Our mine inspection crews keep asking for a scout they can send into a drift before anybody walks in. I want a small tracked quadcopter: it drives along the floor to save its batteries, and flies over whatever it can't climb. One operator on a radio switches between the two. He needs live picture and sound, an obstacle warning and a methane warning. Allow 0.1 kg for the camera and sensors.

It has to pass through a vent opening 360 mm wide and 220 mm high, and be no longer than 360 mm so it fits our carry case. Keep it under 1.8 kg ready to go, because the crew already carries plenty. On the floor I need 0.2 m/s, a 20 degree ramp, turning on the spot, hoses and sills of 15 mm, and 25 mm of air under the belly. One charge should give half an hour of driving plus two minutes in the air, in short hops. It's dusty and damp down there. It will also end up on its side sooner or later, so count on three times its own weight landing on whatever sticks out. The workshop must be able to change a worn track with hand tools.

We'll build five a year, and I'd like parts and outside work to stay around $2,500 per robot. We're a small special-machine builder with the usual general workshop for metal, plastics and welding, plus a 3D printing corner. Local suppliers do castings, composites, sheet work, mouldings, coatings and circuit boards for us.

# The design

## What the mine asks for

My mass budget is 1.35 kg. Adding up the pieces as sized gives nearer 1.55 kg, an estimate to be weighed, so I load everything at 1.55 kg, or 15.2 N.

- **Ramp:** 15.2 × sin 20° = 5.2 N, plus about 2 N lost in belts and rollers: 7.2 N.
- **Turning on the spot:** with 0.6 friction and 150 mm of track on the floor, 0.6 × 15.2 × 0.15 / 4 = 0.34 N·m. Across a 200 mm gauge that is 1.7 N per track.
- **Roll-over:** three times the weight, 45 N, sideways on a track's top corner or on the tallest mast.
- **Flight:** 10 N per rotor at full thrust, 40 N in all.

## Fitting rotors and tracks through one opening

Five-inch propellers sweep 125 mm each. The tracks have to share that width.

| Choice | Taken | Alternative | Why it loses |
|---|---|---|---|
| Track position | Tall ovals, with the propellers sweeping through their hollows | Tracks outboard of the blades | 2 × (22 half body + 5 + 125 + 5 + 24 track) = 362 mm, over 360 |
| | | Low tracks under the rotors | Nothing stands ahead of the blades at their own height, so a ledge or pipe meets them first |
| Track frame | Two flat 2 mm plates, 20 mm apart | One milled ring | 309 × 155 × 24 mm of stock, 3.1 kg per ring and nearly all of it cut away, which works against the price aim |
| Track motors | Two per track | One per track | Turning on the ramp needs 3.6 + 1.7 = 5.3 N; one motor is rated for 4.2 N |
| Centre plates and arms | Aluminium | Carbon laminate | About two fifths lighter, but dearer, and the estimate stays under the mass limit without it, firedamp protection aside |
| Supply | Separate packs for flight and ground | One pack | Flying would use up the charge for driving home |

The rotors stand at x ±75, y ±100 mm. The propellers run close to the ovals' mid-height, where the hollow is longest, and clear the rims by about 5 mm. The belts reach 21 mm past the blades at nose and tail.

## Driving: belt, pulleys and tension

The track is a stock 3 mm pitch timing belt, 12 mm wide and 822 mm long, teeth inward. A 20-tooth pulley moves it 60 mm per turn. At 258 rpm that is 0.26 m/s unloaded.

Each 25 mm gear motor is rated at 0.04 N·m. On a 9.55 mm pitch radius that is 4.2 N, so four give 16.8 N against 7.2 N on the ramp.

A snub roller beside each pulley wraps the belt 109° round it, which puts six teeth in mesh. At stall a motor pulls 0.155 / 0.00955 = 16 N. Two 3.6 N springs pull a roller into a shallow V in the top run. The belt slopes 11.2° there, so as fitted it carries 7.2 / (2 × sin 11.2°) ≈ 18.5 N and no span goes slack. With a stretched belt and the roller at its lower stop, about 7 N is left: enough for the rated 4.2 N, but not for a stall.

A pulley sees at most about 55 N, at stall with the roller at its upper stop. It is held on both sides: by the gearbox shaft, and by a pin in a ball bearing in the outer plate.

The first belt facet rises from the floor at 22° and reaches 21 mm, so a 15 mm sill meets a ramp and not a wall.

## Carrying the tracks on the arms

The airframe rests on its tracks through four arms, each 4 mm thick. The weakest section is beside the lightening slots: two 4 mm strips, 8 × 4² / 6 = 21.3 mm³.

- **Thrust:** 10 N × 54 mm gives 25 MPa.
- **Roll-over, all on one arm:** 45 N × 89 mm = 4.0 N·m. At the arm's angle this makes 3.5 N·m of bending, giving 164 MPa, and 2.0 N·m of twist. If the strips, 12 mm apart, take all the twist by bending opposite ways, 167 N each over half their 24 mm, that adds 167 × 12 / 10.7 = 188 MPa. The sum, 352 MPa, is over 6061's yield of about 275 and under 7075's 500.

Roll-over decides the material: 7075, not 6061.

Two 1.2 mm plates clamp the arm roots. Two dowels place each arm in the main plate, one in a round hole and one in a slot along the arm, so normal scatter in hole spacing doesn't stop assembly. The belly plate clears the dowels and only clamps.

## How each family is made at five a year

No tooling pays back at this volume, so the pieces are cut from sheet, turned, milled or printed.

| Pieces | Material | Process | What it asks of the shape |
|---|---|---|---|
| Main plate, belly plate, shelf | Aluminium 6061-T6 | Laser, anodise; close holes reamed or milled | Flat outlines |
| Arms | Aluminium 7075-T6 | Laser, drill and ream in a jig, anodise | One shape, turned over for the other diagonal |
| Ovals | Aluminium 6061-T6 | Laser; each pair reamed together, anodise | Bearing and gearbox seats of one diameter, 7 mm |
| Top plate | Phenolic laminate | Rout | Lets the receiver's signal through |
| Rollers | Acetal | Turn | Bore and bed in one chucking |
| Axles, snub pins | Aluminium 7075-T6 | Turn, anodise | Stepped round bar |
| Microphone mast | Aluminium 6061-T6 | Turn, drill, anodise | Round, bored from the top |
| Arm brackets | Aluminium 6061-T6 | Mill, tap, anodise | Two milling set-ups |
| Tension guides and sliders, camera bracket | PA12 | Nylon powder printing | Spring pegs and camera cheeks built in |
| Battery pads | Foam | Cut from sheet | Flat |
| Ground controller | FR4 | Etch and place | Parts on the lower face, but for the gas sensor |

Rotor motors, propellers, gear motors, belts, pulleys, bearings, springs, pillars, packs, radio, video and sensors are bought.

## Power, leads and sensors

A 4S 1,300 mAh pack hangs under the belly and feeds the rotors. A 3S 1,100 mAh pack on the top plate feeds the tracks, video and sensors. Three phase leads run along each arm under a tie.

Sockets on the ground controller have two, three, four or five ways by function, so motor, sensor, video and link plugs don't match each other's sockets. A smaller plug can still be forced off-centre into a wider socket, so each must be seen to fill its own. The microphone leads run inside its mast. The aluminium shelf spreads the video transmitter's 3 W.

## Building it and getting back in

The board stack goes on the main plate first, then arms, belly plate, rotor motors and upper tiers. Each track is built separately, passed over its two rotor motors, lifted onto the arm brackets and screwed fast. The propellers go on last.

For a new belt, the outer half of the tensioner comes off first; then the outer oval unscrews and slides off, because its snub pins and pulley bearings are sliding fits. A pulley's flange runs only 0.2 mm from the snub roller, too close for a belt to pass, so both pulleys are loosened and drawn off their shafts with the old belt.

## Check against the brief

| Target | Verdict |
|---|---|
| 360 × 220 mm opening | Met without guards: 325 mm over the propellers, 196 mm over the mast. With guards on, the width is still to be checked |
| Length 360 mm | Met: 317 mm over the belts |
| Under 1.8 kg with 0.1 kg of camera and sensors | To be weighed: by estimate 1.55 kg as fitted, about 1.63 kg with the full 0.1 kg allowed and 1.73 kg with guards, only 4% under the limit. Firedamp protection comes on top and is still open |
| 0.2 m/s | Met: 0.26 m/s unloaded, about 0.25 on the level |
| 20° ramp, turning on the spot | Met on drive force; the ramp also needs 0.36 grip, to be tested |
| 15 mm hoses and sills | To be tested |
| 25 mm under the belly | Met: 29.6 mm, under the battery ties |
| Half an hour driving | To be tested. 0.88 Ah usable allows 1.76 A; video and sensors take about 0.5 A, and the lamp's current comes on top |
| Two minutes flying | To be tested. 1.04 Ah at an estimated 26 A is 2.4 minutes; at 1.73 kg, with guards and the full 0.1 kg of sensors, about 26 × (1.73 / 1.55)^1.5 = 31 A leaves barely 2.0. Neither current counts the covered part of the propeller discs (see below); if that takes it above 31 A, the flight pack must grow within the mass limit |
| One radio for driving and flying; picture, sound, obstacle and methane warnings | Hardware fitted, except a lamp: a drift is dark, so the camera needs one before release. Function to be tested |
| Dust and damp | To be tested. The tracks' bearings are shielded, but boards and motor vents are open. Before the test the boards need a protective lacquer, free of silicone and kept off the gas sensor, which it would blind, and the gear motors' vents a dust filter |
| Roll-over at 45 N, or 53 N at the full 1.8 kg | Missed at the propeller blades, which touch down first on its side and count as spares until the guards named below take that load. The rest is to be tested: arm, mast and the shelf under the mast have margin by hand sums, at 53 N too (352 × 53 / 45 = 415 MPa in the arm against 500; 53 × 74 = 3,920 N·mm gives 42 MPa on the mast's 94 mm³ and at most 196 on the shelf's 20 mm³, against 275); the antenna with its tongue of the shelf, and the ovals' sideways bending, are not settled and have to be calculated before release |
| Track change with hand tools | Met: screws and set screws only, though both pulleys come off as well |
| $2,500 | Not costed; parts and outside work must be priced before release. Flat laser-cut plates, aluminium for carbon, and stock belts and motors serve it |

Two dangers I don't accept:

- Nothing is explosion-proof. The methane alarm is a reason to turn back, not a licence to go on. Everything that carries current must be explosion-protected and certified for firedamp; what that adds to mass and price has to be worked out.
- The blades stick out 42 mm past the tracks at the sides, where they can cut a hand. Guards must close off their outer sweep, unscrew for a track change and take a roll-over at the full 1.8 kg, 3 × 1.8 × 9.81 = 53 N, within (360 − 325) / 2 = 17.5 mm a side, less some play to pass the opening. Of the 1.8 − 1.63 = 0.17 kg left they may use 0.1 kg, as more would cost the two minutes in the air.

Trade-offs I accept:
- The track and the gear motor above each rotor cover about a third of its propeller disc (24 × 125 + 25 × 50 of 12,270 mm²), so thrust needs measuring.
- The receiver lives on the flight pack, so the rotors must stop with some charge left.
- There is no suspension, and a track may rock on its arms at about 30 Hz, an estimate that flight tuning must test.
- A rotor motor comes out only with its track off, and the two ovals of a track are replaced as a pair.

The model that follows has none of these changes yet. To be done next:

1. Settle the firedamp protection with a test house, and ask the buyer about any mass, price or flying time outside his limits. No release before that.
2. Design the guards, load them and fly with them. This holds up release too.
3. Protect boards and vents on the first craft, then test it in dust and damp. Release waits for this as well.
4. Also before release, add the camera's lamp, calculate the antenna with its tongue and the ovals' sideways bending, and price parts and outside work.

design.py (build123d, millimetres) builds the pieces and their assembly, and ends with product, the parts list, where each made piece names the folder of its shop programs. Part 1 of 3:

FILE: design.py
"""Tracked quadcopter for mine inspection. The nose points to -x; the left track is at -y."""

import functools
import math

from build123d import *


UP = (Align.CENTER, Align.CENTER, Align.MIN)
DOWN = (Align.CENTER, Align.CENTER, Align.MAX)
M2_CLEAR, M3_CLEAR = 2.2, 3.2
M2_WIDE, M3_WIDE = 2.4, 3.4  # in printed pieces, and in the uprights

# Main axes
STATION_X = 75  # rotors, uprights, drive pulleys and the outer ground rollers
TRACK_Y = 100  # rotors and belt centres

# Belt: HTD 3M, 822 long
BELT_PITCH, BELT_TEETH, BELT_W = 3, 274, 12
BELT_BACK, BELT_LAND = 0.85, 0.38  # outside and inside the pitch line
TOOTH_H, TOOTH_W = 1.17, 1.7

# Rollers, each on two MF85 bearings; the flanges reach past the teeth, half-way up the belt's body
ROLLER_D, ROLLER_FLANGE_D, ROLLER_L, ROLLER_FACE, SNUB_L = 12, 15.6, 16, BELT_W + 1, 12.5
MF85, MF74 = (5, 8, 2.5, 9.2, 0.6), (4, 7, 2.5, 8.2, 0.6)  # bore, outside, width, flange across and thick
ROLLER_BORE, AXLE_D, AXLE_SHOULDER_D, AXLE_THREAD = MF85[1] - 0.05, MF85[0] - 0.02, 5.6, 7
SEAT_INSET = MF85[2] - MF85[4] + 0.05  # from a roller's end to its axle's shoulder, with the end play
SPIGOT_D, SPIGOT_PRESS, SPIGOT_PLAY, SNUB_END_PLAY, EDGE_BREAK = 3, 0.03, 0.03, 0.1, 0.3

# Oval plates; on the lower arcs the belt stands 1.5 proud of the rim, and everywhere 2.4 or more clear of the spacers
ARC_X, RIM_R, RIM_DEPTH, OVAL_T, OVAL_GAP = 77, 69, 10, 2, 20
HOLLOW_X = ARC_X + 1  # leaves the blades 5 of room
ROLLER_ORBIT, UPPER_ORBIT, ROLLER_ANGLE, ROLLER_BOSS_D = 73, 70.5, 45, 9
SPACER_ORBIT, SPACER_ANGLES, SPACER_X, SPACER_D = 67.5, (-67.5, -22.5, 22.5, 67.5), 37, 3.2
OVAL_Z = ROLLER_ORBIT + ROLLER_D / 2 + TOOTH_H + BELT_LAND + BELT_BACK
UPRIGHT_W, UPRIGHT_BLEND, BOSS_BLEND = 20, 6, 2
BEARING_BOSS_D, GEAR_BOSS_D, DRIVE_RISE = 14, 24, 70
SNUB_AT = (58.4, 68)  # keeps six teeth in mesh, and holds the belt down in the last groove
DRIVE_Z = OVAL_Z + DRIVE_RISE

# Gear motor: JGA25-370
GEAR_D, GEAR_L, CAN_D, CAN_L, CAP_L = 25, 21, 24.4, 28, 3
GEAR_PILOT_D, GEAR_PILOT_L, GEAR_HOLES, GEAR_THREAD = 7, 2.5, 17, 5
GEAR_SHAFT_D, GEAR_SHAFT_L, GEAR_FLAT, GEAR_FLAT_L = 4, 12, 1.5, 8
TAG_PITCH, TAG_L, BUSH_D = 17, 3, 6.4
SUPPRESSOR_D, SUPPRESSOR_T = 22, 1

# Drive pulley: HTD 3M, flanged, without a hub; a pin in its far half runs in an MF74 bearing
PULLEY_TEETH, PULLEY_FLANGE_D, PULLEY_L, GROOVE_D, GROOVE_SINK = 20, 21, 15, 2, 0.28
PULLEY_PITCH_R = PULLEY_TEETH * BELT_PITCH / (2 * math.pi)
PULLEY_R = PULLEY_PITCH_R - BELT_LAND
SET_SCREW_AT, SET_SCREW_L = 3.5, 4
STUB_D, STUB_L = MF74[0] - 0.02, 12  # ISO 2338 h8: it slides into pulley and bearing
SEAT_D = GEAR_PILOT_D  # H7 in both plates; the bearing slides in it, so that the outer plate lifts off

# Tensioner: two springs of 3.6 N pull the roller into the belt's shallow V, which makes 18 N in the belt
TENSION_RISE, TENSION_UP, TENSION_DOWN = 56.4, 1.5, 4
GUIDE_W, GUIDE_WIDE, GUIDE_T, GUIDE_IN, GUIDE_L, GUIDE_HEAD_W, GUIDE_HEAD_H, GUIDE_WALL = 7, 12, 2.7, 1.7, 42, 11, 10, 1.2
SLIDER_W, SLIDER_H, SLIDER_TOP, SLIDER_T = 16, 12.5, 5, 2.5
PRINT_PLAY, SLIDE_PLAY = 0.5, 0.3
RUNNER_D, RUNNER_L = 6, 5  # the spacer that runs in the guide's slot
SLIDER_SEAT = RUNNER_L - OVAL_T  # above the plate's outer face
PEG_D, PEG_HEAD_D, PEG_NECK, PEG_DROP = 2.4, 3.4, 1, 5.5
SPRING_WIRE, SPRING_D, SPRING_COILS, SPRING_FREE, SPRING_FITTED = 0.5, 4.5, 19.5, 17, 23  # lengths inside the hooks

# Airframe
PLATE_T, ARM_T, TOP_T = 1.2, 4, 2
ARM_Z = 60
BELLY_Z, MAIN_Z = ARM_Z - PLATE_T, ARM_Z + ARM_T
DECK_Z = MAIN_Z + PLATE_T
PILLAR_D, PILLAR_L, PILLAR_THREAD = 5, 35, 8
TOP_Z = DECK_Z + PILLAR_L
MID_PILLAR, END_PILLAR = (30, 20), (80, 17)
ARM_ANGLE = math.degrees(math.atan2(TRACK_Y - MID_PILLAR[1], STATION_X - MID_PILLAR[0]))
ARM_L = math.dist(MID_PILLAR, (STATION_X, TRACK_Y))
ARM_W, ARM_ROOT_D, ARM_ROOT_W, ARM_PAD_D, ARM_PILOT_HOLE = 16, 12, 20, 28, 6.5
ARM_BOLT_AT, ARM_BOLT_OFF, ARM_TIE_AT = 16, 6, 58
ARM_SLOT_W, ARM_SLOTS = 8, ((24, ARM_TIE_AT - 2), (ARM_TIE_AT + 2, 81))  # from and to
DOWEL_D, DOWEL_L, DOWEL_FIT, DOWELS_AT = 2.5, 6, 0.02, (5, 18)  # so much tight in the arm and free in the main plate
DOWEL_SLOT_L, DOWEL_CLEAR = 3, 2.9  # the outer dowel's slot in the main plate, and both dowels' holes in the belly plate
FRAME_END, FRAME_HALF_W, PLATE_CORNER = 86, 22, 4
EAR = [(20, 28), (30.5, 44.5), (51, 33)]  # over an arm's root
BELLY_END, BELLY_WINDOW = (38, 12), 36
MAIN_WINDOWS = [(0, 22, 40), (56, 16, 30), (-80, 5, 20), (80, 5, 20)]  # x, length, width
TOP_WINDOWS = [(0, 48, 22), (54, 48, 22)]
SLOT_L, SLOT_W = 5, 2.4  # for the ties

# Arm bracket: a plate under the arm, with four lugs between two uprights
BRACKET_T, BRACKET_H, BRACKET_TIP, LUG_X, LUG_T = 2.5, 9.5, (13, 3), (3, 9), 5
BRACKET_PILOT_D, BRACKET_PILOT_H, BRACKET_BORE, BRACKET_LEAD_IN = ARM_PILOT_HOLE - 0.05, 1.5, 4.5, 0.5
BRACKET_SCREW_X, BRACKET_SCREW_DROP, HEAD_ROOM = sum(LUG_X) / 2, 6.5, (6.4, 2)
UPRIGHT_TOP = ARM_Z - BRACKET_T

# Rotor motor: 2205 outrunner
MOTOR_D, MOTOR_H, MOTOR_BASE_T, MOTOR_RIM_Z, MOTOR_STUD = 28, 17.5, 3, 4.3, 14
MOTOR_RING_Z, MOTOR_RING_H, MOTOR_RING_BORE = 4.8, 8.2, 25.6
MOTOR_HOLES = [(-9.5, 0), (0, -8), (9.5, 0), (0, 8)]  # the 16 x 19 standard cross
STATOR_D, STATOR_Z, STATOR_H, STATOR_BORE, STATOR_TEETH, MAGNETS = 22, 6.5, 5, 9.6, 12, 14
MOTOR_BEARING_D, MOTOR_BEARING_W, MOTOR_BEARING_Z, MOTOR_SHAFT_D = 8, 4, (1.2, 9.4), 3
MOTOR_TUBE_H = MOTOR_BEARING_Z[1] + MOTOR_BEARING_W

# Propeller: 5 x 4 inches, three blades
PROP_R, PROP_PITCH, PROP_BLADES, PROP_HUB_D, PROP_HUB_H, PROP_BORE = 62.5, 102, 3, 13, 6.5, 5
BLADE_ROWS = [(4.5, 7, 2.2), (12, 9.5, 1.8), (21, 12.5, 1.4), (32, 15, 1.2), (44, 14.5, 1), (54, 11.5, 0.9), (60, 7.5, 0.8), (PROP_R - 0.1, 3, 0.6)]  # radius, chord, thickness
BLADE_ROOT_ANGLE = 36
PROP_TURNS = [15, 70, -15, -15]

# Board stack
STACK_PITCH, PCB_T, DAMPER_D, DAMPER_H, STACK_GAP = 30.5, 1.6, 6.5, 3, 6
ESC_W, FC_W = 39, 36
ESC_Z = DECK_Z + DAMPER_H
FC_Z = ESC_Z + PCB_T + STACK_GAP
CAPACITOR_AT, CAPACITOR_D, CAPACITOR_L = (-41, -13), 10, 20
RECEIVER_X, RECEIVER = -58, (42, 24, 8)

# Packs, plugs and ties
TIE_W, TIE_T, TIE_HEAD = 3.6, 1.2, (6.2, 4.6, 6.4)
FLIGHT_PACK, FLIGHT_PAD_T, FLIGHT_TIE_X, PACK_EDGE, PACK_TAPE = (72, 42, 24), 4, 20, 3, 10
FLIGHT_PACK_Z = BELLY_Z - FLIGHT_PAD_T - FLIGHT_PACK[2]
XT60_X, XT60, XT60_PINS = -54, (8.2, 16, 14), 7.2  # the plug pulls downward, and a finger has room at each of its ribbed ends
INLET_FLANGE, INLET_SCREW_Y, INLET_BACK, INLET_CUP = (12, 32, 4), 12.5, 5, 5  # XT60 for panels
XT60_Z = MAIN_Z - INLET_FLANGE[2]
BALANCE_PLUG, BALANCE_PLUG_AT = (7.7, 15, 4), (-43, 13, FLIGHT_PACK_Z + 2)  # JST XH, five ways
GROUND_PACK, GROUND_PACK_X, GROUND_PAD_T = (115, 30, 13), 5.5, 3
GROUND_PACK_Z = TOP_Z + TOP_T + GROUND_PAD_T
GROUND_TIE_X, VIDEO_TIE_X = (-16.5, 16.5), (41, 49)
XT30_D, XT30_PINS, XT30_L, XT30_Y = 5.2, 5, 9, -9
GROUND_PACK_END, XT30_LEAD = GROUND_PACK_X - GROUND_PACK[0] / 2, 3
XT30_X, XT30_Z = GROUND_PACK_END - XT30_LEAD, GROUND_PACK_Z + GROUND_PACK[2] / 2
CHARGE_PLUG, CHARGE_PLUG_AT = (17, 6, 4), (-78, -17, XT30_Z + 9)

# Upper tiers
HEX_AF, STUD_L, LOW_POST_L, HIGH_POST_L, ROOF_POST_L, SENSOR_POST_L = 5.5, 6, 18, 15, 6, 12
SHELF_Z = TOP_Z + TOP_T + LOW_POST_L
SHELF_TOP = SHELF_Z + TOP_T
SHELF_END, SHELF_LOBE_D, SHELF_TONGUE_W, SHELF_TIP = 60, 10, 20, 89
BOARD_Z, BOARD, BOARD_CORNER = SHELF_TOP + HIGH_POST_L, (72, 56), 3
BOARD_TOP = BOARD_Z + PCB_T
SWITCH_AT, SWITCH = (0, -21), (15, 12, 10)
FILTER_AT, FILTER = (17, -12), (15, 12, 8)
VIDEO_X, VIDEO = 45, (24, GROUND_PACK[1], 10)
VIDEO_PLUG_X, VIDEO_PLUG = 54, (5.7, 12.4, 7)
VIDEO_PLUG_NOSE, PLUG_GRIP = (3.5, 10, 4), 0.05
ANTENNA_X, ANTENNA_L, ANTENNA_FOOT_D, ANTENNA_D, SMA_D, SMA_L = 82, 65.5, 8, 5, 6.35, 11  # SMA, 1/4-36
SMA_HOLE, SMA_NUT_AF, SMA_NUT_H, SMA_PITCH, ANTENNA_THREAD = 6.5, 8, 2, 25.4 / 36, 7.5
MAST_X, MAST_D, MAST_L, MAST_CHAMFER, MAST_HOLE = 26, 11, 74, 0.4, 13  # it stands on the shelf, and passes through the board without touching
MAST_FOOT_D, MAST_FOOT_H, MAST_STUD_D, MAST_STUD_L = 13, 3, 4, 8
MAST_BORE, MAST_FLOOR, MAST_WAY, MAST_WAY_Z = 8, 9.5, 3, 11.5
GROMMET_BORE, GROMMET_HEAD_D, GROMMET_HEAD_T, GROMMET_L, GROMMET_GRIP = 2, 4.5, 1, 2, 0.2
BOOT_D, BOOT_H, BOOT_GRIP, MIC_D, MIC_H = 9, 4, 0.4, 6, 2.7
GAS_X, GAS_D, GAS_H = -3, 19, 16
IR_BOARD, IR_HOLE_BACK, IR_X, IR_LED_L = (31, 14), 11, 70, 7
ROOF_EYE_TURN = 15  # looks out between the gear motors
CAMERA_X, CAMERA_Z, CAMERA_W, CAMERA_L, LENS_D, LENS_L = -79, 48, 19, 14, 12, 10  # the 19 mm micro camera standard
CHEEK_T, CHEEK_W, FLANGE_T = 2.5, 12, 3

# Sockets on the ground controller's long edges: x, side, ways; motors, sensors, video and link each have their own number of ways
SOCKET_PITCH, SOCKET_DEPTH, SOCKET_H, PLUG_OUT, TERMINAL = 10, 7.6, 4.8, 2.5, (10, 9, 10)
SOCKETS = {
    "roof sensor": (-SOCKET_PITCH, -1, 3), "front left motor": (0, -1, 2), "link": (SOCKET_PITCH, -1, 5), "rear left motor": (2 * SOCKET_PITCH, -1, 2),
    "nose sensor": (-2 * SOCKET_PITCH, 1, 3), "front right motor": (-SOCKET_PITCH, 1, 2), "video": (0, 1, 4), "tail sensor": (SOCKET_PITCH, 1, 3), "rear right motor": (2 * SOCKET_PITCH, 1, 2),
}
TERMINAL_X = -2 * SOCKET_PITCH

QUADRANTS = [(-1, -1), (1, -1), (-1, 1), (1, 1)]  # front left, rear left, front right, rear right
SIDES = (0, 180)  # the left track unit, and the same unit turned round as the right one


def four(x, y):
    return [(sx * x, sy * y) for sx, sy in QUADRANTS]


def at(points, z, turned=False):
    return [Pos(x, y, z) * Rot(180 * turned, 0, 0) for x, y in points]


def on_arcs(places):
    return [(s * (ARC_X + radius * math.cos(math.radians(a))), radius * math.sin(math.radians(a))) for s in (-1, 1) for radius, a in places]


def on_arm(along, off=0, sx=1, sy=1):
    c, s = math.cos(math.radians(ARM_ANGLE)), math.sin(math.radians(ARM_ANGLE))
    return sx * (MID_PILLAR[0] + along * c + off * s), sy * (MID_PILLAR[1] + along * s - off * c)


# Places on an oval, from its middle
RIM_ROLLERS = [(x, -ROLLER_ORBIT) for x in (-STATION_X, 0, STATION_X)] + on_arcs([(ROLLER_ORBIT, -ROLLER_ANGLE), (ROLLER_ORBIT, 0), (UPPER_ORBIT, ROLLER_ANGLE)])
RIM_SPACERS = four(SPACER_X, RIM_R) + on_arcs([(SPACER_ORBIT, a) for a in SPACER_ANGLES])
PULLEYS = [(-STATION_X, DRIVE_RISE), (STATION_X, DRIVE_RISE)]
SNUBS = [(-SNUB_AT[0], SNUB_AT[1]), SNUB_AT]
GUIDE_POINT, TENSION_POINT = (0, RIM_R), (0, TENSION_RISE)
PEG_POINTS = [(0, TENSION_RISE - PEG_DROP), (0, TENSION_RISE - PEG_DROP - SPRING_FITTED + PEG_D)]  # on the slider, on the guide
BRACKET_SCREWS = [(x + dx, ARM_Z - BRACKET_SCREW_DROP - OVAL_Z) for x in (-STATION_X, STATION_X) for dx in (-BRACKET_SCREW_X, BRACKET_SCREW_X)]
GEAR_SCREWS = [(x, z + dz) for x, z in PULLEYS for dz in (-GEAR_HOLES / 2, GEAR_HOLES / 2)]
ARM_BOLTS = [on_arm(ARM_BOLT_AT, off, sx, sy) for sx, sy in QUADRANTS for off in (-ARM_BOLT_OFF, ARM_BOLT_OFF)]
ARM_DOWELS = [on_arm(along, 0, sx, sy) for sx, sy in QUADRANTS for along in DOWELS_AT]
INNER_DOWELS, OUTER_DOWELS = ARM_DOWELS[::2], ARM_DOWELS[1::2]
STACK_HOLES = four(STACK_PITCH / 2, STACK_PITCH / 2)
INLET_SCREWS = [(XT60_X, -INLET_SCREW_Y), (XT60_X, INLET_SCREW_Y)]


# ---------------------------------------------------------------- track unit

def oval_plate(drive_boss_d, motor_screws, pin_face):
    """The rim with its uprights and bosses, flat on z = 0. Gearbox and bearing enter from below, the snub pins from z = pin_face."""
    upright_top = UPRIGHT_TOP - OVAL_Z
    with BuildPart() as plate:
        with BuildSketch() as outline:
            SlotCenterToCenter(2 * ARC_X, 2 * RIM_R + RIM_DEPTH)
            SlotCenterToCenter(2 * HOLLOW_X, 2 * RIM_R - RIM_DEPTH, mode=Mode.SUBTRACT)
            with Locations((-STATION_X, upright_top), (STATION_X, upright_top)):
                Rectangle(UPRIGHT_W, upright_top + RIM_R, align=(Align.CENTER, Align.MAX))
            corners = [v for v in outline.vertices() if abs(abs(abs(v.X) - STATION_X) - UPRIGHT_W / 2) < 0.01]
            fillet([v for v in corners if v.Y < upright_top - 1], UPRIGHT_BLEND)
            fillet([v for v in outline.vertices() if abs(v.Y - upright_top) < 0.01], BOSS_BLEND)
            with Locations((-STATION_X, upright_top), (STATION_X, upright_top)):  # room for the head of a motor screw
                RectangleRounded(HEAD_ROOM[0], 2 * HEAD_ROOM[1], 1, mode=Mode.SUBTRACT)
            for places, d in ((RIM_ROLLERS, ROLLER_BOSS_D), (PULLEYS, drive_boss_d)):
                with Locations(*places):
                    Circle(d / 2)
                fillet([v for v in outline.vertices() if any(abs(math.dist((v.X, v.Y), p) - d / 2) < 0.001 for p in places) and on_rim_edge(v)], BOSS_BLEND)
            with Locations(*RIM_ROLLERS, GUIDE_POINT, *motor_screws):
                Circle(M3_CLEAR / 2, mode=Mode.SUBTRACT)
            with Locations(*BRACKET_SCREWS):
                Circle(M3_WIDE / 2, mode=Mode.SUBTRACT)
            with Locations(*RIM_SPACERS):
                Circle(M2_CLEAR / 2, mode=Mode.SUBTRACT)
        extrude(amount=OVAL_T)
        for places, d, z in ((PULLEYS, SEAT_D, 0), (SNUBS, SPIGOT_D, pin_face)):  # reamed, with lead-ins
            with Locations(*at(places, z, turned=z == 0)):
                CounterSinkHole(d / 2, d / 2 + EDGE_BREAK, counter_sink_angle=90)
    return plate.part


def on_rim_edge(v):
    edges = ((ARC_X, RIM_R + RIM_DEPTH / 2), (HOLLOW_X, RIM_R - RIM_DEPTH / 2))
    return any(abs(math.hypot(max(abs(v.X) - x, 0), v.Y) - r) < 0.001 for x, r in edges)


def make_outer_oval():
    return oval_plate(BEARING_BOSS_D, [], 0)


def make_inner_oval():
    return oval_plate(GEAR_BOSS_D, GEAR_SCREWS, OVAL_T)


def roller_blank(d, length):
    with BuildPart() as blank:
        Cylinder(d / 2, length)
        Hole(ROLLER_BORE / 2)
        chamfer(blank.edges().filter_by(GeomType.CIRCLE), EDGE_BREAK)
    return blank.part


def make_roller():
    blank = roller_blank(ROLLER_FLANGE_D, ROLLER_L)
    with BuildPart() as roller:
        add(blank)
        with BuildSketch(Plane.XZ):  # the belt's bed between the flanges
            with Locations((ROLLER_D / 2, 0)):
                Rectangle(ROLLER_FLANGE_D, ROLLER_FACE, align=(Align.MIN, Align.CENTER))
        revolve(axis=Axis.Z, mode=Mode.SUBTRACT)
    return roller.part


def make_snub_roller():
    return roller_blank(ROLLER_D, SNUB_L)


def make_roller_axle():
    with BuildPart() as axle:
        Cylinder(AXLE_D / 2, OVAL_GAP)
        chamfer(axle.edges().filter_by(GeomType.CIRCLE), EDGE_BREAK)
        Cylinder(AXLE_SHOULDER_D / 2, ROLLER_L - 2 * SEAT_INSET)
        Hole(2.5 / 2)  # tap drill, right through
        for way in (UP, DOWN):
            with Locations((0, 0, OVAL_GAP / 2 * (1 if way is DOWN else -1))):
                Cylinder(3 / 2, AXLE_THREAD, align=way, mode=Mode.SUBTRACT)  # M3
    return axle.part


def make_snub_pin():
    """Also the dowel between the plates: pressed into the inner one (-z), sliding in the outer one."""
    with BuildPart() as pin:
        with Locations((0, 0, -SNUB_END_PLAY / 2)):
            Cylinder(AXLE_D / 2, OVAL_GAP - SNUB_END_PLAY)
        Cylinder((SPIGOT_D + SPIGOT_PRESS) / 2, OVAL_GAP / 2 + OVAL_T, align=DOWN)
        Cylinder((SPIGOT_D - SPIGOT_PLAY) / 2, OVAL_GAP / 2 + OVAL_T, align=UP)
        rings = pin.edges().filter_by(GeomType.CIRCLE)
        ends = rings.group_by(Axis.Z)
        chamfer(ends[0] + ends[-1] + rings.group_by(SortBy.RADIUS)[-1], EDGE_BREAK)
        Cylinder(AXLE_SHOULDER_D / 2, SNUB_L - 2 * SEAT_INSET)
    return pin.part


@functools.cache
def belt_course():
    """The pitch line, anticlockwise: for each wheel its centre, its radius (negative on the belt's back), the heading on arrival, the wrap, and the length up to there."""
    on_teeth, on_back = ROLLER_D / 2 + TOOTH_H + BELT_LAND, -ROLLER_D / 2 - BELT_BACK
    half = [(RIM_ROLLERS[2], on_teeth), *((p, on_teeth) for p in RIM_ROLLERS[-3:]), (PULLEYS[1], PULLEY_PITCH_R), (SNUBS[1], on_back)]
    wheels = half + [(TENSION_POINT, on_back)] + [((-x, z), r) for (x, z), r in reversed(half)]
    spans = []
    for (a, ra), (b, rb) in zip(wheels, wheels[1:] + wheels[:1]):
        apart = math.dist(a, b)
        spans.append((math.atan2(b[1] - a[1], b[0] - a[0]) - math.asin((rb - ra) / apart), math.sqrt(apart**2 - (rb - ra) ** 2)))
    course, run = [], 0
    for k, (centre, r) in enumerate(wheels):
        wrap = (spans[k][0] - spans[k - 1][0] + math.pi) % (2 * math.pi) - math.pi
        course.append((centre, r, spans[k - 1][0], wrap, run))
        run += wrap * r + spans[k][1]
    return course, run


def belt_point(s, out):
    """The point that lies s along the pitch line and so far outside it."""
    course, length = belt_course()
    (x, z), r, heading, wrap, start = [w for w in course if w[4] <= s % length][-1]
    wound = min(s % length - start, wrap * r)
    heading, past = heading + wound / r, s % length - start - wound
    return x + (r + out) * math.sin(heading) + past * math.cos(heading), z - (r + out) * math.cos(heading) + past * math.sin(heading)


def tooth_places():
    """Along the pitch line; one tooth stands under the middle ground roller."""
    length = belt_course()[1]
    return [k * length / BELT_TEETH - STATION_X for k in range(BELT_TEETH)]


def pulley_turn(centre):
    """The angle at which a pulley's grooves take the belt's teeth."""
    (x, z), r, heading, wrap, start = next(w for w in belt_course()[0] if w[0] == centre)
    tx, tz = belt_point(min(tooth_places(), key=lambda s: abs(s - start - wrap * r / 2)), 0)
    return math.degrees(math.atan2(tz - z, tx - x)) + 180 / PULLEY_TEETH


def make_track_belt():
    course, length = belt_course()
    teeth = [[belt_point(s - TOOTH_W / 2, -BELT_LAND), belt_point(s, -BELT_LAND - TOOTH_H), belt_point(s + TOOTH_W / 2, -BELT_LAND)] for s in tooth_places()]
    bends = [[belt_point(start + wrap * r * f, BELT_BACK) for f in (0, 0.5, 1)] for _, r, _, wrap, start in course]
    back, inside = (Wire([e for arc, after in zip(arcs, arcs[1:] + arcs[:1]) for e in (Edge.make_three_point_arc(*arc), Edge.make_line(arc[2], after[0]))]) for arcs in (bends, teeth))
    with BuildPart() as belt:
        extrude(Face(back, [inside]).moved(Pos(0, 0, -BELT_W / 2)), amount=BELT_W, dir=(0, 0, 1))
    return belt.part


def spring_peg():
    """Stands on z = 0; the spring's hook lies under its head."""
    with BuildPart() as peg:
        with Locations((0, 0, PEG_NECK)):
            Cylinder(PEG_HEAD_D / 2, 1, align=UP)
        chamfer(peg.edges().group_by(Axis.Z)[-1], EDGE_BREAK)
        Cylinder(PEG_D / 2, PEG_NECK, align=UP)
    return peg.part


def make_tension_guide():
    """z = 0 lies on the plate's outer face, the origin at its screw; head and leg reach over and under the rim."""
    reach, rim = OVAL_T + OVAL_GAP / 2 - PRINT_PLAY / 2, RIM_DEPTH / 2 + PRINT_PLAY / 2
    runner, peg_y, peg = TENSION_RISE - RIM_R, PEG_POINTS[1][1] - RIM_R, spring_peg()
    slot_end = runner - TENSION_DOWN - RUNNER_D / 2
    edge = [(GUIDE_W / 2, rim + 1), (GUIDE_W / 2, -rim + 2.5), (GUIDE_WIDE / 2, -rim), (GUIDE_WIDE / 2, slot_end + 1), (GUIDE_W / 2, slot_end - 3), (GUIDE_W / 2, -GUIDE_L)]
    with BuildPart() as guide:
        with BuildSketch(Plane.XY.offset(-GUIDE_IN)) as leg:
            Polygon(*[(-x, y) for x, y in edge], *reversed(edge), align=None)
            fillet(leg.vertices().group_by(Axis.Y)[0], 2)
            Circle(M3_WIDE / 2, mode=Mode.SUBTRACT)
            with Locations((0, runner + (TENSION_UP - TENSION_DOWN) / 2)):  # its ends stop the runner
                SlotOverall(TENSION_UP + TENSION_DOWN + RUNNER_D, RUNNER_D + 2 * SLIDE_PLAY, rotation=90, mode=Mode.SUBTRACT)
            with Locations((0, (slot_end + peg_y - 0.5) / 2)):
                SlotOverall(slot_end - peg_y - 5.5, M3_WIDE, rotation=90, mode=Mode.SUBTRACT)
        extrude(amount=GUIDE_IN + GUIDE_T)
        Box(GUIDE_WIDE, 2 * rim, OVAL_T, align=DOWN, mode=Mode.SUBTRACT)
        with BuildSketch(Plane.XY.offset(GUIDE_T)):
            with Locations((0, rim + GUIDE_HEAD_H / 2)):
                RectangleRounded(GUIDE_HEAD_W, GUIDE_HEAD_H, 1)
        extrude(amount=-GUIDE_T - reach)
        with Locations((0, rim + GUIDE_HEAD_H / 2, GUIDE_T - GUIDE_WALL)):  # hollow, open toward the other guide
            Box(GUIDE_HEAD_W - 2 * GUIDE_WALL, GUIDE_HEAD_H - 2 * GUIDE_WALL, GUIDE_T + reach, align=DOWN, mode=Mode.SUBTRACT)
        with Locations((0, peg_y, SLIDER_SEAT + SLIDER_T)):
            Cylinder(PEG_HEAD_D / 2, SLIDER_SEAT + SLIDER_T, align=DOWN)
            add(peg)
    return guide.part


def make_tension_slider():
    """z = 0 lies on the runner, just clear of the guide, whose leg runs between the two lips."""
    peg = spring_peg()
    with BuildPart() as slider:
        with BuildSketch(Plane.XY.offset(-GUIDE_T)):
            with Locations((0, SLIDER_TOP - SLIDER_H / 2)):
                RectangleRounded(SLIDER_W, SLIDER_H, 2)
        extrude(amount=GUIDE_T + SLIDER_T)
        chamfer(slider.edges().group_by(Axis.Z)[-1], EDGE_BREAK)
        Box(GUIDE_WIDE + 2 * SLIDE_PLAY, 2 * SLIDER_H, GUIDE_T, align=DOWN, mode=Mode.SUBTRACT)
        Hole(M3_WIDE / 2)
        with Locations((0, -PEG_DROP, SLIDER_T)):
            add(peg)
    return slider.part


def bracket_outline():
    half = [(BRACKET_TIP[0], BRACKET_TIP[1]), (LUG_X[1] + 1, OVAL_GAP / 2 + OVAL_T), (-LUG_X[1] - 1, OVAL_GAP / 2 + OVAL_T), (-BRACKET_TIP[0], BRACKET_TIP[1])]
    with BuildSketch() as outline:
        Polygon(*half, *[(-x, -y) for x, y in half], align=None)
        fillet(outline.vertices(), 2)
    return outline.sketch


def make_arm_bracket():
    """z = 0 lies under the arm, on the rotor's axis; the uprights stop against the plate, and all four motor screws hold it."""
    outline = bracket_outline()
    with BuildPart() as bracket:
        with BuildSketch():
            with Locations(*four(BRACKET_SCREW_X, (OVAL_GAP - LUG_T) / 2)):
                Rectangle(LUG_X[1] - LUG_X[0], LUG_T)
        extrude(amount=-BRACKET_H)
        chamfer([e for e in bracket.edges().group_by(Axis.Z)[0] if abs(e.center().Y) > OVAL_GAP / 2 - 0.01], BRACKET_LEAD_IN)
        extrude(outline, amount=-BRACKET_T)
        Cylinder(BRACKET_PILOT_D / 2, BRACKET_PILOT_H, align=UP)
        chamfer(bracket.edges().group_by(Axis.Z)[-1], EDGE_BREAK)
        Hole(BRACKET_BORE / 2)
        with Locations(*MOTOR_HOLES):
            Hole(M3_CLEAR / 2)
        with Locations(*[Location((x, 0, -BRACKET_SCREW_DROP), (90, 0, 0)) for x in (-BRACKET_SCREW_X, BRACKET_SCREW_X)]):
            Hole(3 / 2)  # M3
    return bracket.part


# ---------------------------------------------------------------- airframe

def frame_outline(*end):
    """The ears over the arm roots, and from there on to nose and tail."""
    quarter = EAR + list(end)
    half = [(-x, y) for x, y in reversed(quarter)] + quarter
    with BuildSketch() as outline:
        Polygon(*[(x, -y) for x, y in half], *reversed(half), align=None)
        fillet(outline.vertices(), PLATE_CORNER)
        with Locations(*ARM_BOLTS, *four(*MID_PILLAR)):
            Circle(M3_CLEAR / 2, mode=Mode.SUBTRACT)
    return outline.sketch


def main_plate_blank():
    outline = frame_outline((EAR[-1][0], FRAME_HALF_W), (FRAME_END, FRAME_HALF_W))
    with BuildPart() as plate:
        with BuildSketch():
            add(outline)
            with Locations(*STACK_HOLES, *four(*END_PILLAR), (-IR_X, 0), (IR_X, 0), *INLET_SCREWS):
                Circle(M3_CLEAR / 2, mode=Mode.SUBTRACT)
            with Locations((XT60_X, 0)):
                RectangleRounded(XT60[0] + 0.6, XT60[1] + 0.6, 0.6, mode=Mode.SUBTRACT)
            for x, length, width in MAIN_WINDOWS:
                with Locations((x, 0)):
                    RectangleRounded(length, width, 2, mode=Mode.SUBTRACT)
        extrude(amount=PLATE_T)
    return plate.part


def make_main_plate():
    """A reamed hole places each arm, and a slot along the arm clocks it."""
    blank = main_plate_blank()
    with BuildPart() as plate:
        add(blank)
        with BuildSketch():
            with Locations(*INNER_DOWELS):
                Circle((DOWEL_D + DOWEL_FIT) / 2)
            with Locations(*[Location(p, sx * sy * ARM_ANGLE) for p, (sx, sy) in zip(OUTER_DOWELS, QUADRANTS)]):
                SlotOverall(DOWEL_SLOT_L, DOWEL_D + DOWEL_FIT)
        extrude(amount=PLATE_T, mode=Mode.SUBTRACT)
    return plate.part


def make_belly_plate():
    outline = frame_outline(BELLY_END)
    with BuildPart() as plate:
        with BuildSketch():
            add(outline)
            with Locations(*ARM_DOWELS):  # it drops over the dowels and only clamps the arms
                Circle(DOWEL_CLEAR / 2, mode=Mode.SUBTRACT)
            RectangleRounded(BELLY_WINDOW, BELLY_WINDOW, 3, mode=Mode.SUBTRACT)  # lets a key reach the stack screws
            with Locations(*four(FLIGHT_TIE_X, (FLIGHT_PACK[1] + SLOT_W) / 2)):
                SlotCenterToCenter(SLOT_L - 1, SLOT_W, mode=Mode.SUBTRACT)
        extrude(amount=PLATE_T)
    return plate.part


def make_top_plate():
    with BuildPart() as plate:
        with BuildSketch() as outline:
            Rectangle(2 * FRAME_END, 2 * FRAME_HALF_W)
            Rectangle(2 * MID_PILLAR[0] + SHELF_LOBE_D + 2, 2 * MID_PILLAR[1] + SHELF_LOBE_D + 2)
            fillet([v for v in outline.vertices() if abs(v.X) > FRAME_END - 1], PLATE_CORNER)
            fillet([v for v in outline.vertices() if abs(v.X) < FRAME_END / 2], 1.5)
            with Locations(*four(*MID_PILLAR), *four(*END_PILLAR)):
                Circle(M3_CLEAR / 2, mode=Mode.SUBTRACT)
            with Locations(*[(x, s * (GROUND_PACK[1] + SLOT_W) / 2) for x in GROUND_TIE_X for s in (-1, 1)]):
                SlotCenterToCenter(SLOT_L - 1, SLOT_W, mode=Mode.SUBTRACT)
            with Locations(*[(sum(VIDEO_TIE_X) / 2, s * (GROUND_PACK[1] + SLOT_W) / 2) for s in (-1, 1)]):
                SlotCenterToCenter(VIDEO_TIE_X[1] - VIDEO_TIE_X[0] + SLOT_L - 1, SLOT_W, mode=Mode.SUBTRACT)
            for x, length, width in TOP_WINDOWS:
                with Locations((x, 0)):
                    RectangleRounded(length, width, PLATE_CORNER, mode=Mode.SUBTRACT)
        extrude(amount=TOP_T)
    return plate.part


def make_shelf():
    """Carries the mast, spreads the transmitter's heat, and takes the pull of its ties 2 above the pack."""
    with BuildPart() as shelf:
        with BuildSketch() as outline:
            with Locations(((SHELF_END - MID_PILLAR[0]) / 2, 0)):
                Rectangle(SHELF_END + MID_PILLAR[0], GROUND_PACK[1])
            with Locations((-MID_PILLAR[0], 0), (MID_PILLAR[0], 0)):
                SlotCenterToCenter(2 * MID_PILLAR[1], SHELF_LOBE_D, rotation=90)
            with Locations((SHELF_END, 0)):
                RectangleRounded(2 * (SHELF_TIP - SHELF_END), SHELF_TONGUE_W, 6)
            with Locations((SWITCH_AT[0], SWITCH_AT[1] - SWITCH[1] / 2)):  # apron that brings the switch out to the edge
                RectangleRounded(SWITCH[0] - 2, GROUND_PACK[1], 2, align=(Align.CENTER, Align.MIN))
            fillet([v for v in outline.vertices() if abs(abs(v.Y) - GROUND_PACK[1] / 2) < 0.01 or abs(v.X - SHELF_END) < 0.01], 2)
            with Locations(*four(*MID_PILLAR)):
                Circle(M3_CLEAR / 2, mode=Mode.SUBTRACT)
            with Locations((MAST_X, 0)):
                Circle(MAST_STUD_D / 2, mode=Mode.SUBTRACT)
            with Locations((ANTENNA_X, 0)):
                Circle(SMA_HOLE / 2, mode=Mode.SUBTRACT)
        extrude(amount=TOP_T)
    return shelf.part


def make_arm():
    """Along +x from the pillar's screw; turned over, it serves the other diagonal."""
    neck = ARM_BOLT_AT + 22
    edge = [(0, ARM_ROOT_D / 2), (ARM_BOLT_AT - 3, ARM_ROOT_W / 2), (ARM_BOLT_AT + 5, ARM_ROOT_W / 2), (neck, ARM_W / 2), (ARM_L, ARM_W / 2)]
    with BuildPart() as arm:
        with BuildSketch() as outline:
            Polygon(*[(x, -y) for x, y in edge], *reversed(edge), align=None)
            Circle(ARM_ROOT_D / 2)
            with Locations((ARM_L, 0)):
                Circle(ARM_PAD_D / 2)
            fillet([v for v in outline.vertices() if abs(v.Y) > 1 and 1 < v.X < ARM_L], 10)
            fillet([v for v in outline.vertices() if abs(v.X) < 0.01], 3)
            with Locations((0, 0), (ARM_BOLT_AT, -ARM_BOLT_OFF), (ARM_BOLT_AT, ARM_BOLT_OFF)):
                Circle(M3_CLEAR / 2, mode=Mode.SUBTRACT)
            with Locations(*[(along, 0) for along in DOWELS_AT]):
                Circle((DOWEL_D - DOWEL_FIT) / 2, mode=Mode.SUBTRACT)
            for start, end in ARM_SLOTS:
                with Locations(((start + end) / 2, 0)):
                    SlotOverall(end - start, ARM_SLOT_W, mode=Mode.SUBTRACT)
            with Locations(Location((ARM_L, 0), -ARM_ANGLE)):
                Circle(ARM_PILOT_HOLE / 2, mode=Mode.SUBTRACT)
                with Locations(*MOTOR_HOLES):
                    Circle(M3_CLEAR / 2, mode=Mode.SUBTRACT)
        extrude(amount=ARM_T)
    return arm.part


def make_camera_bracket():
    """z = 0 lies under the main plate, between the nose pillars."""
    pivot = (CAMERA_X + END_PILLAR[0], CAMERA_Z - MAIN_Z)
    with BuildPart() as bracket:
        with BuildSketch():
            RectangleRounded(CHEEK_W, 2 * FRAME_HALF_W, PLATE_CORNER)
        extrude(amount=-FLANGE_T)
        for start in (CAMERA_W / 2, -CAMERA_W / 2 - CHEEK_T):
            with BuildSketch(Plane.XZ.offset(start)):
                with Locations((0, pivot[1] / 2)):
                    Rectangle(CHEEK_W, -pivot[1])
                with Locations((0, pivot[1])):
                    Circle(CHEEK_W / 2)
                with Locations(pivot):
                    Circle(M2_WIDE / 2, mode=Mode.SUBTRACT)
            extrude(amount=CHEEK_T)
        fillet([e for e in bracket.edges().filter_by(Axis.X) if abs(e.center().Z + FLANGE_T) < 0.01 and abs(e.center().Y) < END_PILLAR[1]], 1.5)
        with Locations((0, -END_PILLAR[1]), (0, END_PILLAR[1])):
            Hole(M3_WIDE / 2)
    return bracket.part


def foam_pad(length, width, thickness):
    with BuildPart() as pad:
        with BuildSketch():
            RectangleRounded(length, width, PLATE_CORNER)
        extrude(amount=thickness)
    return pad.part


def make_flight_pad():  # covers the heads of the pillar bolts
    return foam_pad(*FLIGHT_PACK[:2], FLIGHT_PAD_T)


def make_ground_pad():
    return foam_pad(GROUND_PACK[0] - 6, GROUND_PACK[1] - 2, GROUND_PAD_T)


def make_microphone_mast():
    with BuildPart() as mast:
        Cylinder(MAST_D / 2, MAST_L, align=UP)
        Cylinder(MAST_FOOT_D / 2, MAST_FOOT_H, align=UP)
        with Locations((0, 0, MAST_FOOT_H)):
            Cone(MAST_FOOT_D / 2, MAST_D / 2, (MAST_FOOT_D - MAST_D) / 2, align=UP)
        ends = mast.edges().filter_by(GeomType.CIRCLE).group_by(Axis.Z)
        chamfer(ends[0] + ends[-1], MAST_CHAMFER)
        Hole(MAST_STUD_D / 2)  # M4
        with BuildSketch(Plane.XZ):  # seat of the boot, and the bore with its drill point
            seat = MAST_L - BOOT_H
            Polygon((0, MAST_L), (0, MAST_FLOOR - 0.3 * MAST_BORE), (MAST_BORE / 2, MAST_FLOOR), (MAST_BORE / 2, seat), (BOOT_D / 2, seat), (BOOT_D / 2, MAST_L), align=None)
        revolve(axis=Axis.Z, mode=Mode.SUBTRACT)
        with Locations(Location((0, 0, MAST_WAY_Z), (-90, 0, 0))):  # way of the leads; a tommy bar in it tightens the mast
            Cylinder(MAST_WAY / 2, MAST_D, align=UP, mode=Mode.SUBTRACT)
    return mast.part


def make_ground_controller():
    """The bare board; it is fitted with its parts facing down."""
    with BuildPart() as board:
        with BuildSketch():
            RectangleRounded(*BOARD, BOARD_CORNER)
            with Locations(*four(*MID_PILLAR)):
                Circle(M3_CLEAR / 2, mode=Mode.SUBTRACT)
            with Locations((MAST_X, 0)):
                Circle(MAST_HOLE / 2, mode=Mode.SUBTRACT)
        extrude(amount=PCB_T)
    return board.part


# ---------------------------------------------------------------- bought: drives

def make_motor_base():
    with BuildPart() as base:
        with BuildSketch():
            Circle(MOTOR_D / 2)
            with PolarLocations(MOTOR_D / 2, 4, 45):
                Circle(7, mode=Mode.SUBTRACT)  # open between four arms
        extrude(amount=MOTOR_BASE_T)
        with BuildSketch(Plane.XY.offset(MOTOR_BASE_T - 0.7)):
            Circle(MOTOR_D / 2)
            Circle(MOTOR_RING_BORE / 2, mode=Mode.SUBTRACT)
        extrude(amount=MOTOR_RIM_Z - MOTOR_BASE_T + 0.7)
        Cylinder(STATOR_BORE / 2, MOTOR_TUBE_H, align=UP)
        Hole(MOTOR_BEARING_D / 2 - 0.8)
        Cylinder(MOTOR_BEARING_D / 2, MOTOR_BEARING_Z[0] + MOTOR_BEARING_W, align=UP, mode=Mode.SUBTRACT)
        with Locations((0, 0, MOTOR_BEARING_Z[1])):
            Cylinder(MOTOR_BEARING_D / 2, MOTOR_BEARING_W, align=UP, mode=Mode.SUBTRACT)
        with Locations(*MOTOR_HOLES):
            Hole(3 / 2)
    return base.part


def stator_teeth():
    with BuildSketch() as teeth:
        Circle(STATOR_D / 2)
        Circle(STATOR_D / 2 - 0.8, mode=Mode.SUBTRACT)
        with PolarLocations(STATOR_D / 2, STATOR_TEETH, 180 / STATOR_TEETH):
            Rectangle(3, 1.2, mode=Mode.SUBTRACT)
        with PolarLocations(8, STATOR_TEETH):
            Rectangle(5, 1.6)
        Circle(6.2)
        Circle(STATOR_BORE / 2, mode=Mode.SUBTRACT)
    return teeth.sketch


def make_motor_stator():
    with BuildPart() as stator:
        extrude(stator_teeth().moved(Pos(0, 0, STATOR_Z)), amount=STATOR_H)
    return stator.part


def make_motor_windings():
    with BuildPart() as coils:
        for k in range(STATOR_TEETH):
            with BuildSketch(Plane(Rot(0, 0, k * 360 / STATOR_TEETH) * Pos(6.6, 0, STATOR_Z + STATOR_H / 2) * Rot(0, 90, 0))):
                SlotOverall(STATOR_H + 3, 3.4)
                Rectangle(STATOR_H, 1.6, mode=Mode.SUBTRACT)
            extrude(amount=3.3)
    return coils.part


def make_motor_bearings():
    with BuildPart() as bearings:
        with Locations(*[(0, 0, z) for z in MOTOR_BEARING_Z]):
            Cylinder(MOTOR_BEARING_D / 2, MOTOR_BEARING_W, align=UP)
        Hole(MOTOR_SHAFT_D / 2 + 0.02)
    return bearings.part


def make_motor_shaft():
    with BuildPart() as shaft:
        with Locations((0, 0, 0.3)):
            Cylinder(MOTOR_SHAFT_D / 2, MOTOR_H, align=UP)
            Cylinder(2.2, MOTOR_BEARING_Z[0] - 0.35, align=UP)  # head that keeps the bell on
        with Locations((0, 0, MOTOR_TUBE_H + 0.05)):
            Cylinder(PROP_BORE / 2, MOTOR_H + MOTOR_STUD - MOTOR_TUBE_H - 0.05, align=UP)  # M5 above the bell
        chamfer(shaft.edges().group_by(Axis.Z)[-1], 0.5)
    return shaft.part


def make_motor_bell():
    rim = MOTOR_RING_Z + MOTOR_RING_H
    with BuildPart() as bell:
        with BuildSketch(Plane.XZ):
            Polygon((PROP_BORE / 2, rim + 1.2), (5, rim + 1.2), (6, rim + 2.4), (MOTOR_RING_BORE / 2 - 1, rim + 1.4), (MOTOR_RING_BORE / 2, rim), (MOTOR_D / 2, rim), (MOTOR_D / 2, rim + 2), (MOTOR_D / 2 - 1.5, rim + 3.6), (5.5, MOTOR_H - 0.4), (5.5, MOTOR_H), (PROP_BORE / 2, MOTOR_H), align=None)
        revolve(axis=Axis.Z)
        with BuildSketch(Plane.XY.offset(rim)) as windows:  # between six spokes
            with PolarLocations(0, 6):
                Polygon((6, -1.8), (11.6, -4.8), (12.4, 0), (11.6, 4.8), (6, 1.8), align=None)
            fillet(windows.vertices(), 1)
        extrude(amount=MOTOR_H, mode=Mode.SUBTRACT)
    return bell.part


def make_motor_ring():
    with BuildPart() as ring:
        with Locations((0, 0, MOTOR_RING_Z)):
            Cylinder(MOTOR_D / 2, MOTOR_RING_H, align=UP)
        Hole(MOTOR_RING_BORE / 2)
    return ring.part


def make_motor_magnets():
    with BuildPart() as magnets:
        with BuildSketch(Plane.XY.offset(STATOR_Z - 0.5)):
            Circle(MOTOR_RING_BORE / 2)
            Circle(STATOR_D / 2 + 0.25, mode=Mode.SUBTRACT)
            with PolarLocations(STATOR_D / 2 + 1, MAGNETS):
                Rectangle(4, 0.9, mode=Mode.SUBTRACT)
        extrude(amount=STATOR_H + 1)
    return magnets.part


def propeller(hand):
    """hand = 1 lifts when it turns anticlockwise, seen from above."""
    sections = []
    for r, chord, thick in BLADE_ROWS:
        angle = min(math.atan(PROP_PITCH / (2 * math.pi * r)), math.radians(BLADE_ROOT_ANGLE), math.asin(min((PROP_HUB_H - 0.6) / chord, 1)))
        c, s = math.cos(angle), math.sin(angle)
        spot = lambda u, v: Vector(r, hand * (u * c - v * s), PROP_HUB_H / 2 + u * s + v * c)
        lead, trail = spot(chord / 2, 0), spot(-chord / 2, 0)
        sections.append(Wire([Edge.make_spline([lead, spot(0.15 * chord, 0.8 * thick), trail], parameters=[0, 0.4, 1]), Edge.make_spline([trail, spot(0.15 * chord, -0.2 * thick), lead], parameters=[0, 0.6, 1])]))
    blade = Solid.make_loft(sections)
    with BuildPart() as prop:
        Cylinder(PROP_HUB_D / 2, PROP_HUB_H, align=UP)
        chamfer(prop.edges().filter_by(GeomType.CIRCLE), 0.4)
        with PolarLocations(0, PROP_BLADES, 60):
            add(blade)
        Hole(PROP_BORE / 2 + 0.02)
    return prop.part


def make_anticlockwise_propeller():
    return propeller(1)


def make_clockwise_propeller():
    return propeller(-1)


def make_gearbox():
    """The face lies on z = 0, the shaft points to +z."""
    with BuildPart() as box:
        Cylinder(GEAR_D / 2, GEAR_L, align=DOWN)
        chamfer(box.edges().filter_by(GeomType.CIRCLE), 0.4)
        Cylinder(GEAR_PILOT_D / 2 - 0.01, GEAR_PILOT_L, align=UP)
        chamfer(box.edges().group_by(Axis.Z)[-1], EDGE_BREAK)
        with Locations((0, 0, GEAR_PILOT_L)):
            Cylinder(GEAR_SHAFT_D / 2 + 0.02, GEAR_PILOT_L + 6, align=DOWN, mode=Mode.SUBTRACT)
        with Locations((0, -GEAR_HOLES / 2), (0, GEAR_HOLES / 2)):
            Cylinder(3 / 2, GEAR_THREAD, align=DOWN, mode=Mode.SUBTRACT)
    return box.part

def make_gear_motor_can():
    cap = -GEAR_L - CAN_L
    with BuildPart() as can:
        with Locations((0, 0, -GEAR_L)):
            Cylinder(CAN_D / 2, CAN_L + CAP_L, align=DOWN)
        fillet(can.edges().filter_by(GeomType.CIRCLE), 0.8)
        with Locations((0, 0, cap)):
            Torus(CAN_D / 2, 0.3, mode=Mode.SUBTRACT)  # seam of the end cap
        with Locations((0, 0, cap + 4)):
            with PolarLocations(CAN_D / 2, 4, 45):
                Box(2, 4.5, 2, mode=Mode.SUBTRACT)  # vents over the brushes
        with Locations((0, 0, cap - CAP_L)):
            Cylinder(BUSH_D / 2, 1.5, align=DOWN)  # rear bush
            with Locations((0, -TAG_PITCH / 2), (0, TAG_PITCH / 2)):
                Box(2, 0.5, TAG_L, align=DOWN)  # solder tags
    return can.part


def make_gear_motor_board():
    """The round suppressor board on the end cap, with its capacitor."""
    with BuildPart() as board:
        with BuildSketch(Plane.XY.offset(-GEAR_L - CAN_L - CAP_L)):
            Circle(SUPPRESSOR_D / 2)
            Circle(BUSH_D / 2 + 0.3, mode=Mode.SUBTRACT)
            with Locations((0, -TAG_PITCH / 2), (0, TAG_PITCH / 2)):
                Rectangle(2.2, 0.7, mode=Mode.SUBTRACT)
        extrude(amount=-SUPPRESSOR_T)
        with Locations((7, 0, -GEAR_L - CAN_L - CAP_L - SUPPRESSOR_T)):
            Cylinder(2.2, 2, align=DOWN)
        fillet(board.edges().group_by(Axis.Z)[0], 0.9)
    return board.part


def make_gear_motor_shaft():
    with BuildPart() as shaft:
        with Locations((0, 0, GEAR_SHAFT_L)):
            Cylinder(GEAR_SHAFT_D / 2 - 0.01, GEAR_SHAFT_L + 5.9, align=DOWN)
            chamfer(shaft.edges().group_by(Axis.Z)[-1], EDGE_BREAK)
            with Locations((GEAR_FLAT, 0)):
                Box(2, GEAR_SHAFT_D, GEAR_FLAT_L, align=(Align.MIN, Align.CENTER, Align.MAX), mode=Mode.SUBTRACT)
    return shaft.part


def make_drive_pulley():
    """z = 0 is the belt's middle; the motor's shaft enters from -z, and both set screws lie along +x."""
    with BuildPart() as pulley:
        with BuildSketch() as teeth:
            Circle(PULLEY_R)
            with PolarLocations(PULLEY_R - GROOVE_SINK, PULLEY_TEETH, 180 / PULLEY_TEETH):
                Circle(GROOVE_D / 2, mode=Mode.SUBTRACT)
            fillet(teeth.vertices(), 0.25)
        extrude(amount=ROLLER_FACE / 2, both=True)
        with Locations((0, 0, (PULLEY_L + ROLLER_FACE) / 4), (0, 0, -(PULLEY_L + ROLLER_FACE) / 4)):
            Cylinder(PULLEY_FLANGE_D / 2, (PULLEY_L - ROLLER_FACE) / 2)
        Hole(GEAR_SHAFT_D / 2)
        ends = pulley.edges().filter_by(GeomType.CIRCLE).group_by(Axis.Z)
        chamfer(ends[0] + ends[-1], EDGE_BREAK)
        with Locations(*[Location((0, 0, z), (0, 90, 0)) for z in (-SET_SCREW_AT, SET_SCREW_AT)]):
            Cylinder(3 / 2, PULLEY_R + 1, align=UP, mode=Mode.SUBTRACT)  # M3
    return pulley.part


def bearing_rings(bore, d, width, flange_d, flange_t):
    """The outer ring with its shields, and the inner ring; the flange bears on z = 0, and the rest lies below."""
    with BuildPart() as outer:
        with Locations((0, 0, flange_t)):
            Cylinder(d / 2, width, align=DOWN)
            Cylinder(flange_d / 2, flange_t, align=DOWN)
        Hole(bore / 2 + 0.5)
    with BuildPart() as inner:
        with Locations((0, 0, flange_t)):
            Cylinder(bore / 2 + 0.45, width, align=DOWN)
        Hole(bore / 2)
    return outer.part, inner.part


def make_tension_spring():
    """Along z, stretched as it is fitted; the origin lies midway between its hooks."""
    r = (SPRING_D - SPRING_WIRE) / 2
    eye = SPRING_FITTED / 2 - r + SPRING_WIRE / 2
    with BuildPart() as spring:
        with BuildLine() as wire:
            coil = Helix(2 * (eye - r) / SPRING_COILS, 2 * (eye - r), r, center=(0, 0, r - eye))
            for end, s in ((0, -1), (1, 1)):
                Spline(coil @ end, (0, -r, s * eye), tangents=[s * (coil % end), (0, 0, s)])
                ThreePointArc((0, -r, s * eye), (0, 0, s * (eye + r)), (0, 0.87 * r, s * (eye - r / 2)))
        path = wire.wire()
        with BuildSketch(Plane(path @ 0, z_dir=path % 0)):
            Circle(SPRING_WIRE / 2)
        sweep(path=path, is_frenet=True)
    return spring.part


# ---------------------------------------------------------------- bought: electrics

def block(length, width, height, edge):
    """A cased or sleeved module, standing on z = 0."""
    with BuildPart() as module:
        Box(length, width, height, align=UP)
        fillet(module.edges(), edge)
    return module.part


def pack(length, width, height, cells):
    """Pouch cells in a shrink sleeve, taped over both ends."""
    with BuildPart() as battery:
        Box(length, width, height, align=UP)
        fillet(battery.edges().filter_by(Axis.X), PACK_EDGE)
        fillet(battery.faces().filter_by(Axis.X).edges(), 1.5)
        with Locations(*[(0, s * width / 2, height * k / cells) for s in (-1, 1) for k in range(1, cells)]):
            Cylinder(0.5, length - 2 * PACK_TAPE - 2, rotation=(0, 90, 0), mode=Mode.SUBTRACT)
        for s in (-1, 1):
            with BuildSketch(Plane.YZ.offset(s * (length / 2 - PACK_TAPE))):  # edge of the tape
                with Locations((0, height / 2)):
                    Rectangle(width + 2, height + 2)
                    RectangleRounded(width - 0.6, height - 0.6, PACK_EDGE, mode=Mode.SUBTRACT)
            extrude(amount=0.3, both=True, mode=Mode.SUBTRACT)
    return battery.part


def stack_board(width):
    with BuildSketch() as outline:
        RectangleRounded(width, width, 3)
        with Locations(*STACK_HOLES):
            Circle(M3_CLEAR / 2, mode=Mode.SUBTRACT)
    return outline.sketch


def make_speed_controller():
    with BuildPart() as esc:
        extrude(stack_board(ESC_W), amount=PCB_T)
        with Locations((0, 0, PCB_T / 2)):
            with GridLocations(3.8, 26, 6, 2):
                Box(3.3, 3.3, PCB_T + 2)  # 24 transistors, on both faces
            with GridLocations(10, 11, 2, 2):
                Box(4, 4, PCB_T + 1.8)  # four controllers
        with Locations((0, 0, PCB_T)):
            with GridLocations(4, ESC_W - 3, 6, 2):
                Box(2.4, 2.6, 0.8, align=UP)  # phase pads
            with Locations((2.5 - ESC_W / 2, -5), (2.5 - ESC_W / 2, 5)):
                Box(4.6, 6, 1, align=UP)  # battery pads
            with Locations((ESC_W / 2 - 2.2, 0)):
                Box(4.2, 10, 2.9, align=UP)  # harness socket
    return esc.part


def make_flight_controller():
    with BuildPart() as fc:
        extrude(stack_board(FC_W), amount=PCB_T)
        with Locations((0, 0, PCB_T)):
            Box(10, 10, 1.4, align=UP)  # processor
            with Locations((-9, -4)):
                Box(4, 4, 1, align=UP)  # gyroscope and accelerometer
            with Locations((0, 11)):
                Box(6, 6, 3, align=UP)  # choke of the 5 V converter
    return fc.part


def make_flight_controller_sockets():
    with BuildPart() as sockets:
        with Locations((0, 0, PCB_T)):
            with Locations((FC_W / 2 - 2.2, 2)):
                Box(4.2, 10, 2.9, align=UP)  # speed controller
            with Locations((FC_W / 2 - 2.2, -7.5), (2.2 - FC_W / 2, 5)):
                Box(4.2, 6, 2.9, align=UP)  # ground controller, receiver
            with Locations((0, 2.8 - FC_W / 2)):
                Box(7.5, 5.5, 2.7, align=UP)  # USB
    return sockets.part


def make_capacitor():
    with BuildPart() as can:
        Cylinder(CAPACITOR_D / 2, CAPACITOR_L, align=UP)
        fillet(can.edges().filter_by(GeomType.CIRCLE), 0.6)
        with Locations((0, 0, CAPACITOR_L - 2.5)):
            Torus(CAPACITOR_D / 2 + 0.3, 0.7, mode=Mode.SUBTRACT)  # rolled bead
    return can.part


def xt60_body(height):
    """The keyed section, from z = 0 up or down."""
    with BuildPart() as body:
        with BuildSketch() as section:
            Rectangle(*XT60[:2])
            chamfer(section.vertices().group_by(Axis.Y)[0], 2.5)
        extrude(amount=height)
    return body.part


def make_flight_inlet():
    """It meets the plug on z = 0; the flange with its two brass nuts lies under the main plate."""
    body = xt60_body(INLET_FLANGE[2] + INLET_BACK)
    with BuildPart() as inlet:
        with BuildSketch():
            RectangleRounded(*INLET_FLANGE[:2], 4)
            with GridLocations(0, 2 * INLET_SCREW_Y, 1, 2):
                Circle(3 / 2, mode=Mode.SUBTRACT)  # M3
        extrude(amount=INLET_FLANGE[2])
        add(body)
        with GridLocations(0, XT60_PINS, 1, 2):
            Cylinder(2.2, INLET_FLANGE[2] + INLET_BACK + INLET_CUP, align=UP)  # solder cups, sleeved
            Cylinder(2.6, 7, align=UP, mode=Mode.SUBTRACT)
    return inlet.part


def make_flight_plug():
    body = xt60_body(-XT60[2])
    with BuildPart() as plug:
        add(body)
        with GridLocations(0, XT60_PINS, 1, 2):
            Cylinder(2.6, 7, align=UP)  # barrels
        with Locations((0, 0, -XT60[2] / 2)):
            with GridLocations(0, XT60[1], 1, 2):
                with Locations(*[(0, 0, 2.4 * k) for k in range(-2, 3)]):
                    Box(XT60[0], 1, 1, mode=Mode.SUBTRACT)  # ribs for the fingers
    return plug.part


def xt30_half(way):
    """The halves meet on x = 0; the battery's half, way = 1, reaches into the other with its two barrels."""
    poles = [(0, -XT30_PINS / 2), (0, XT30_PINS / 2)]
    with BuildPart() as plug:
        with BuildSketch(Plane.YZ):
            with Locations(*poles):
                Circle(XT30_D / 2)
            Rectangle(XT30_D - 1.4, XT30_PINS)
        extrude(amount=way * XT30_L)
        with BuildSketch(Plane.YZ):
            with Locations(*poles):
                Circle(1.7)
        extrude(amount=-5, mode=Mode.ADD if way > 0 else Mode.SUBTRACT)
    return plug.part


def make_switch_rocker():
    with BuildPart() as rocker:
        with BuildSketch(Plane.XY.offset(1.5)):
            Polygon((-4, 0), (-4, -2.6), (0, -1.2), (4, -0.8), (4, 0), align=None)
        extrude(amount=SWITCH[2] - 3)
    return rocker.part


def make_video_transmitter():
    with BuildPart() as case:
        Box(*VIDEO, align=UP)
        fillet(case.edges().filter_by(Axis.X).group_by(Axis.Z)[-1], PACK_EDGE)
        with Locations((-VIDEO[0] / 2, 0, VIDEO[2])):
            with GridLocations(0, 3, 1, 7):
                Box(2 * (VIDEO[0] - 7), 1.4, 2, mode=Mode.SUBTRACT)  # cooling grooves
        with Locations((VIDEO_PLUG_X - VIDEO_X, 0, VIDEO[2])):
            Box(*VIDEO_PLUG_NOSE, align=DOWN, mode=Mode.SUBTRACT)  # the camera's socket
    return case.part
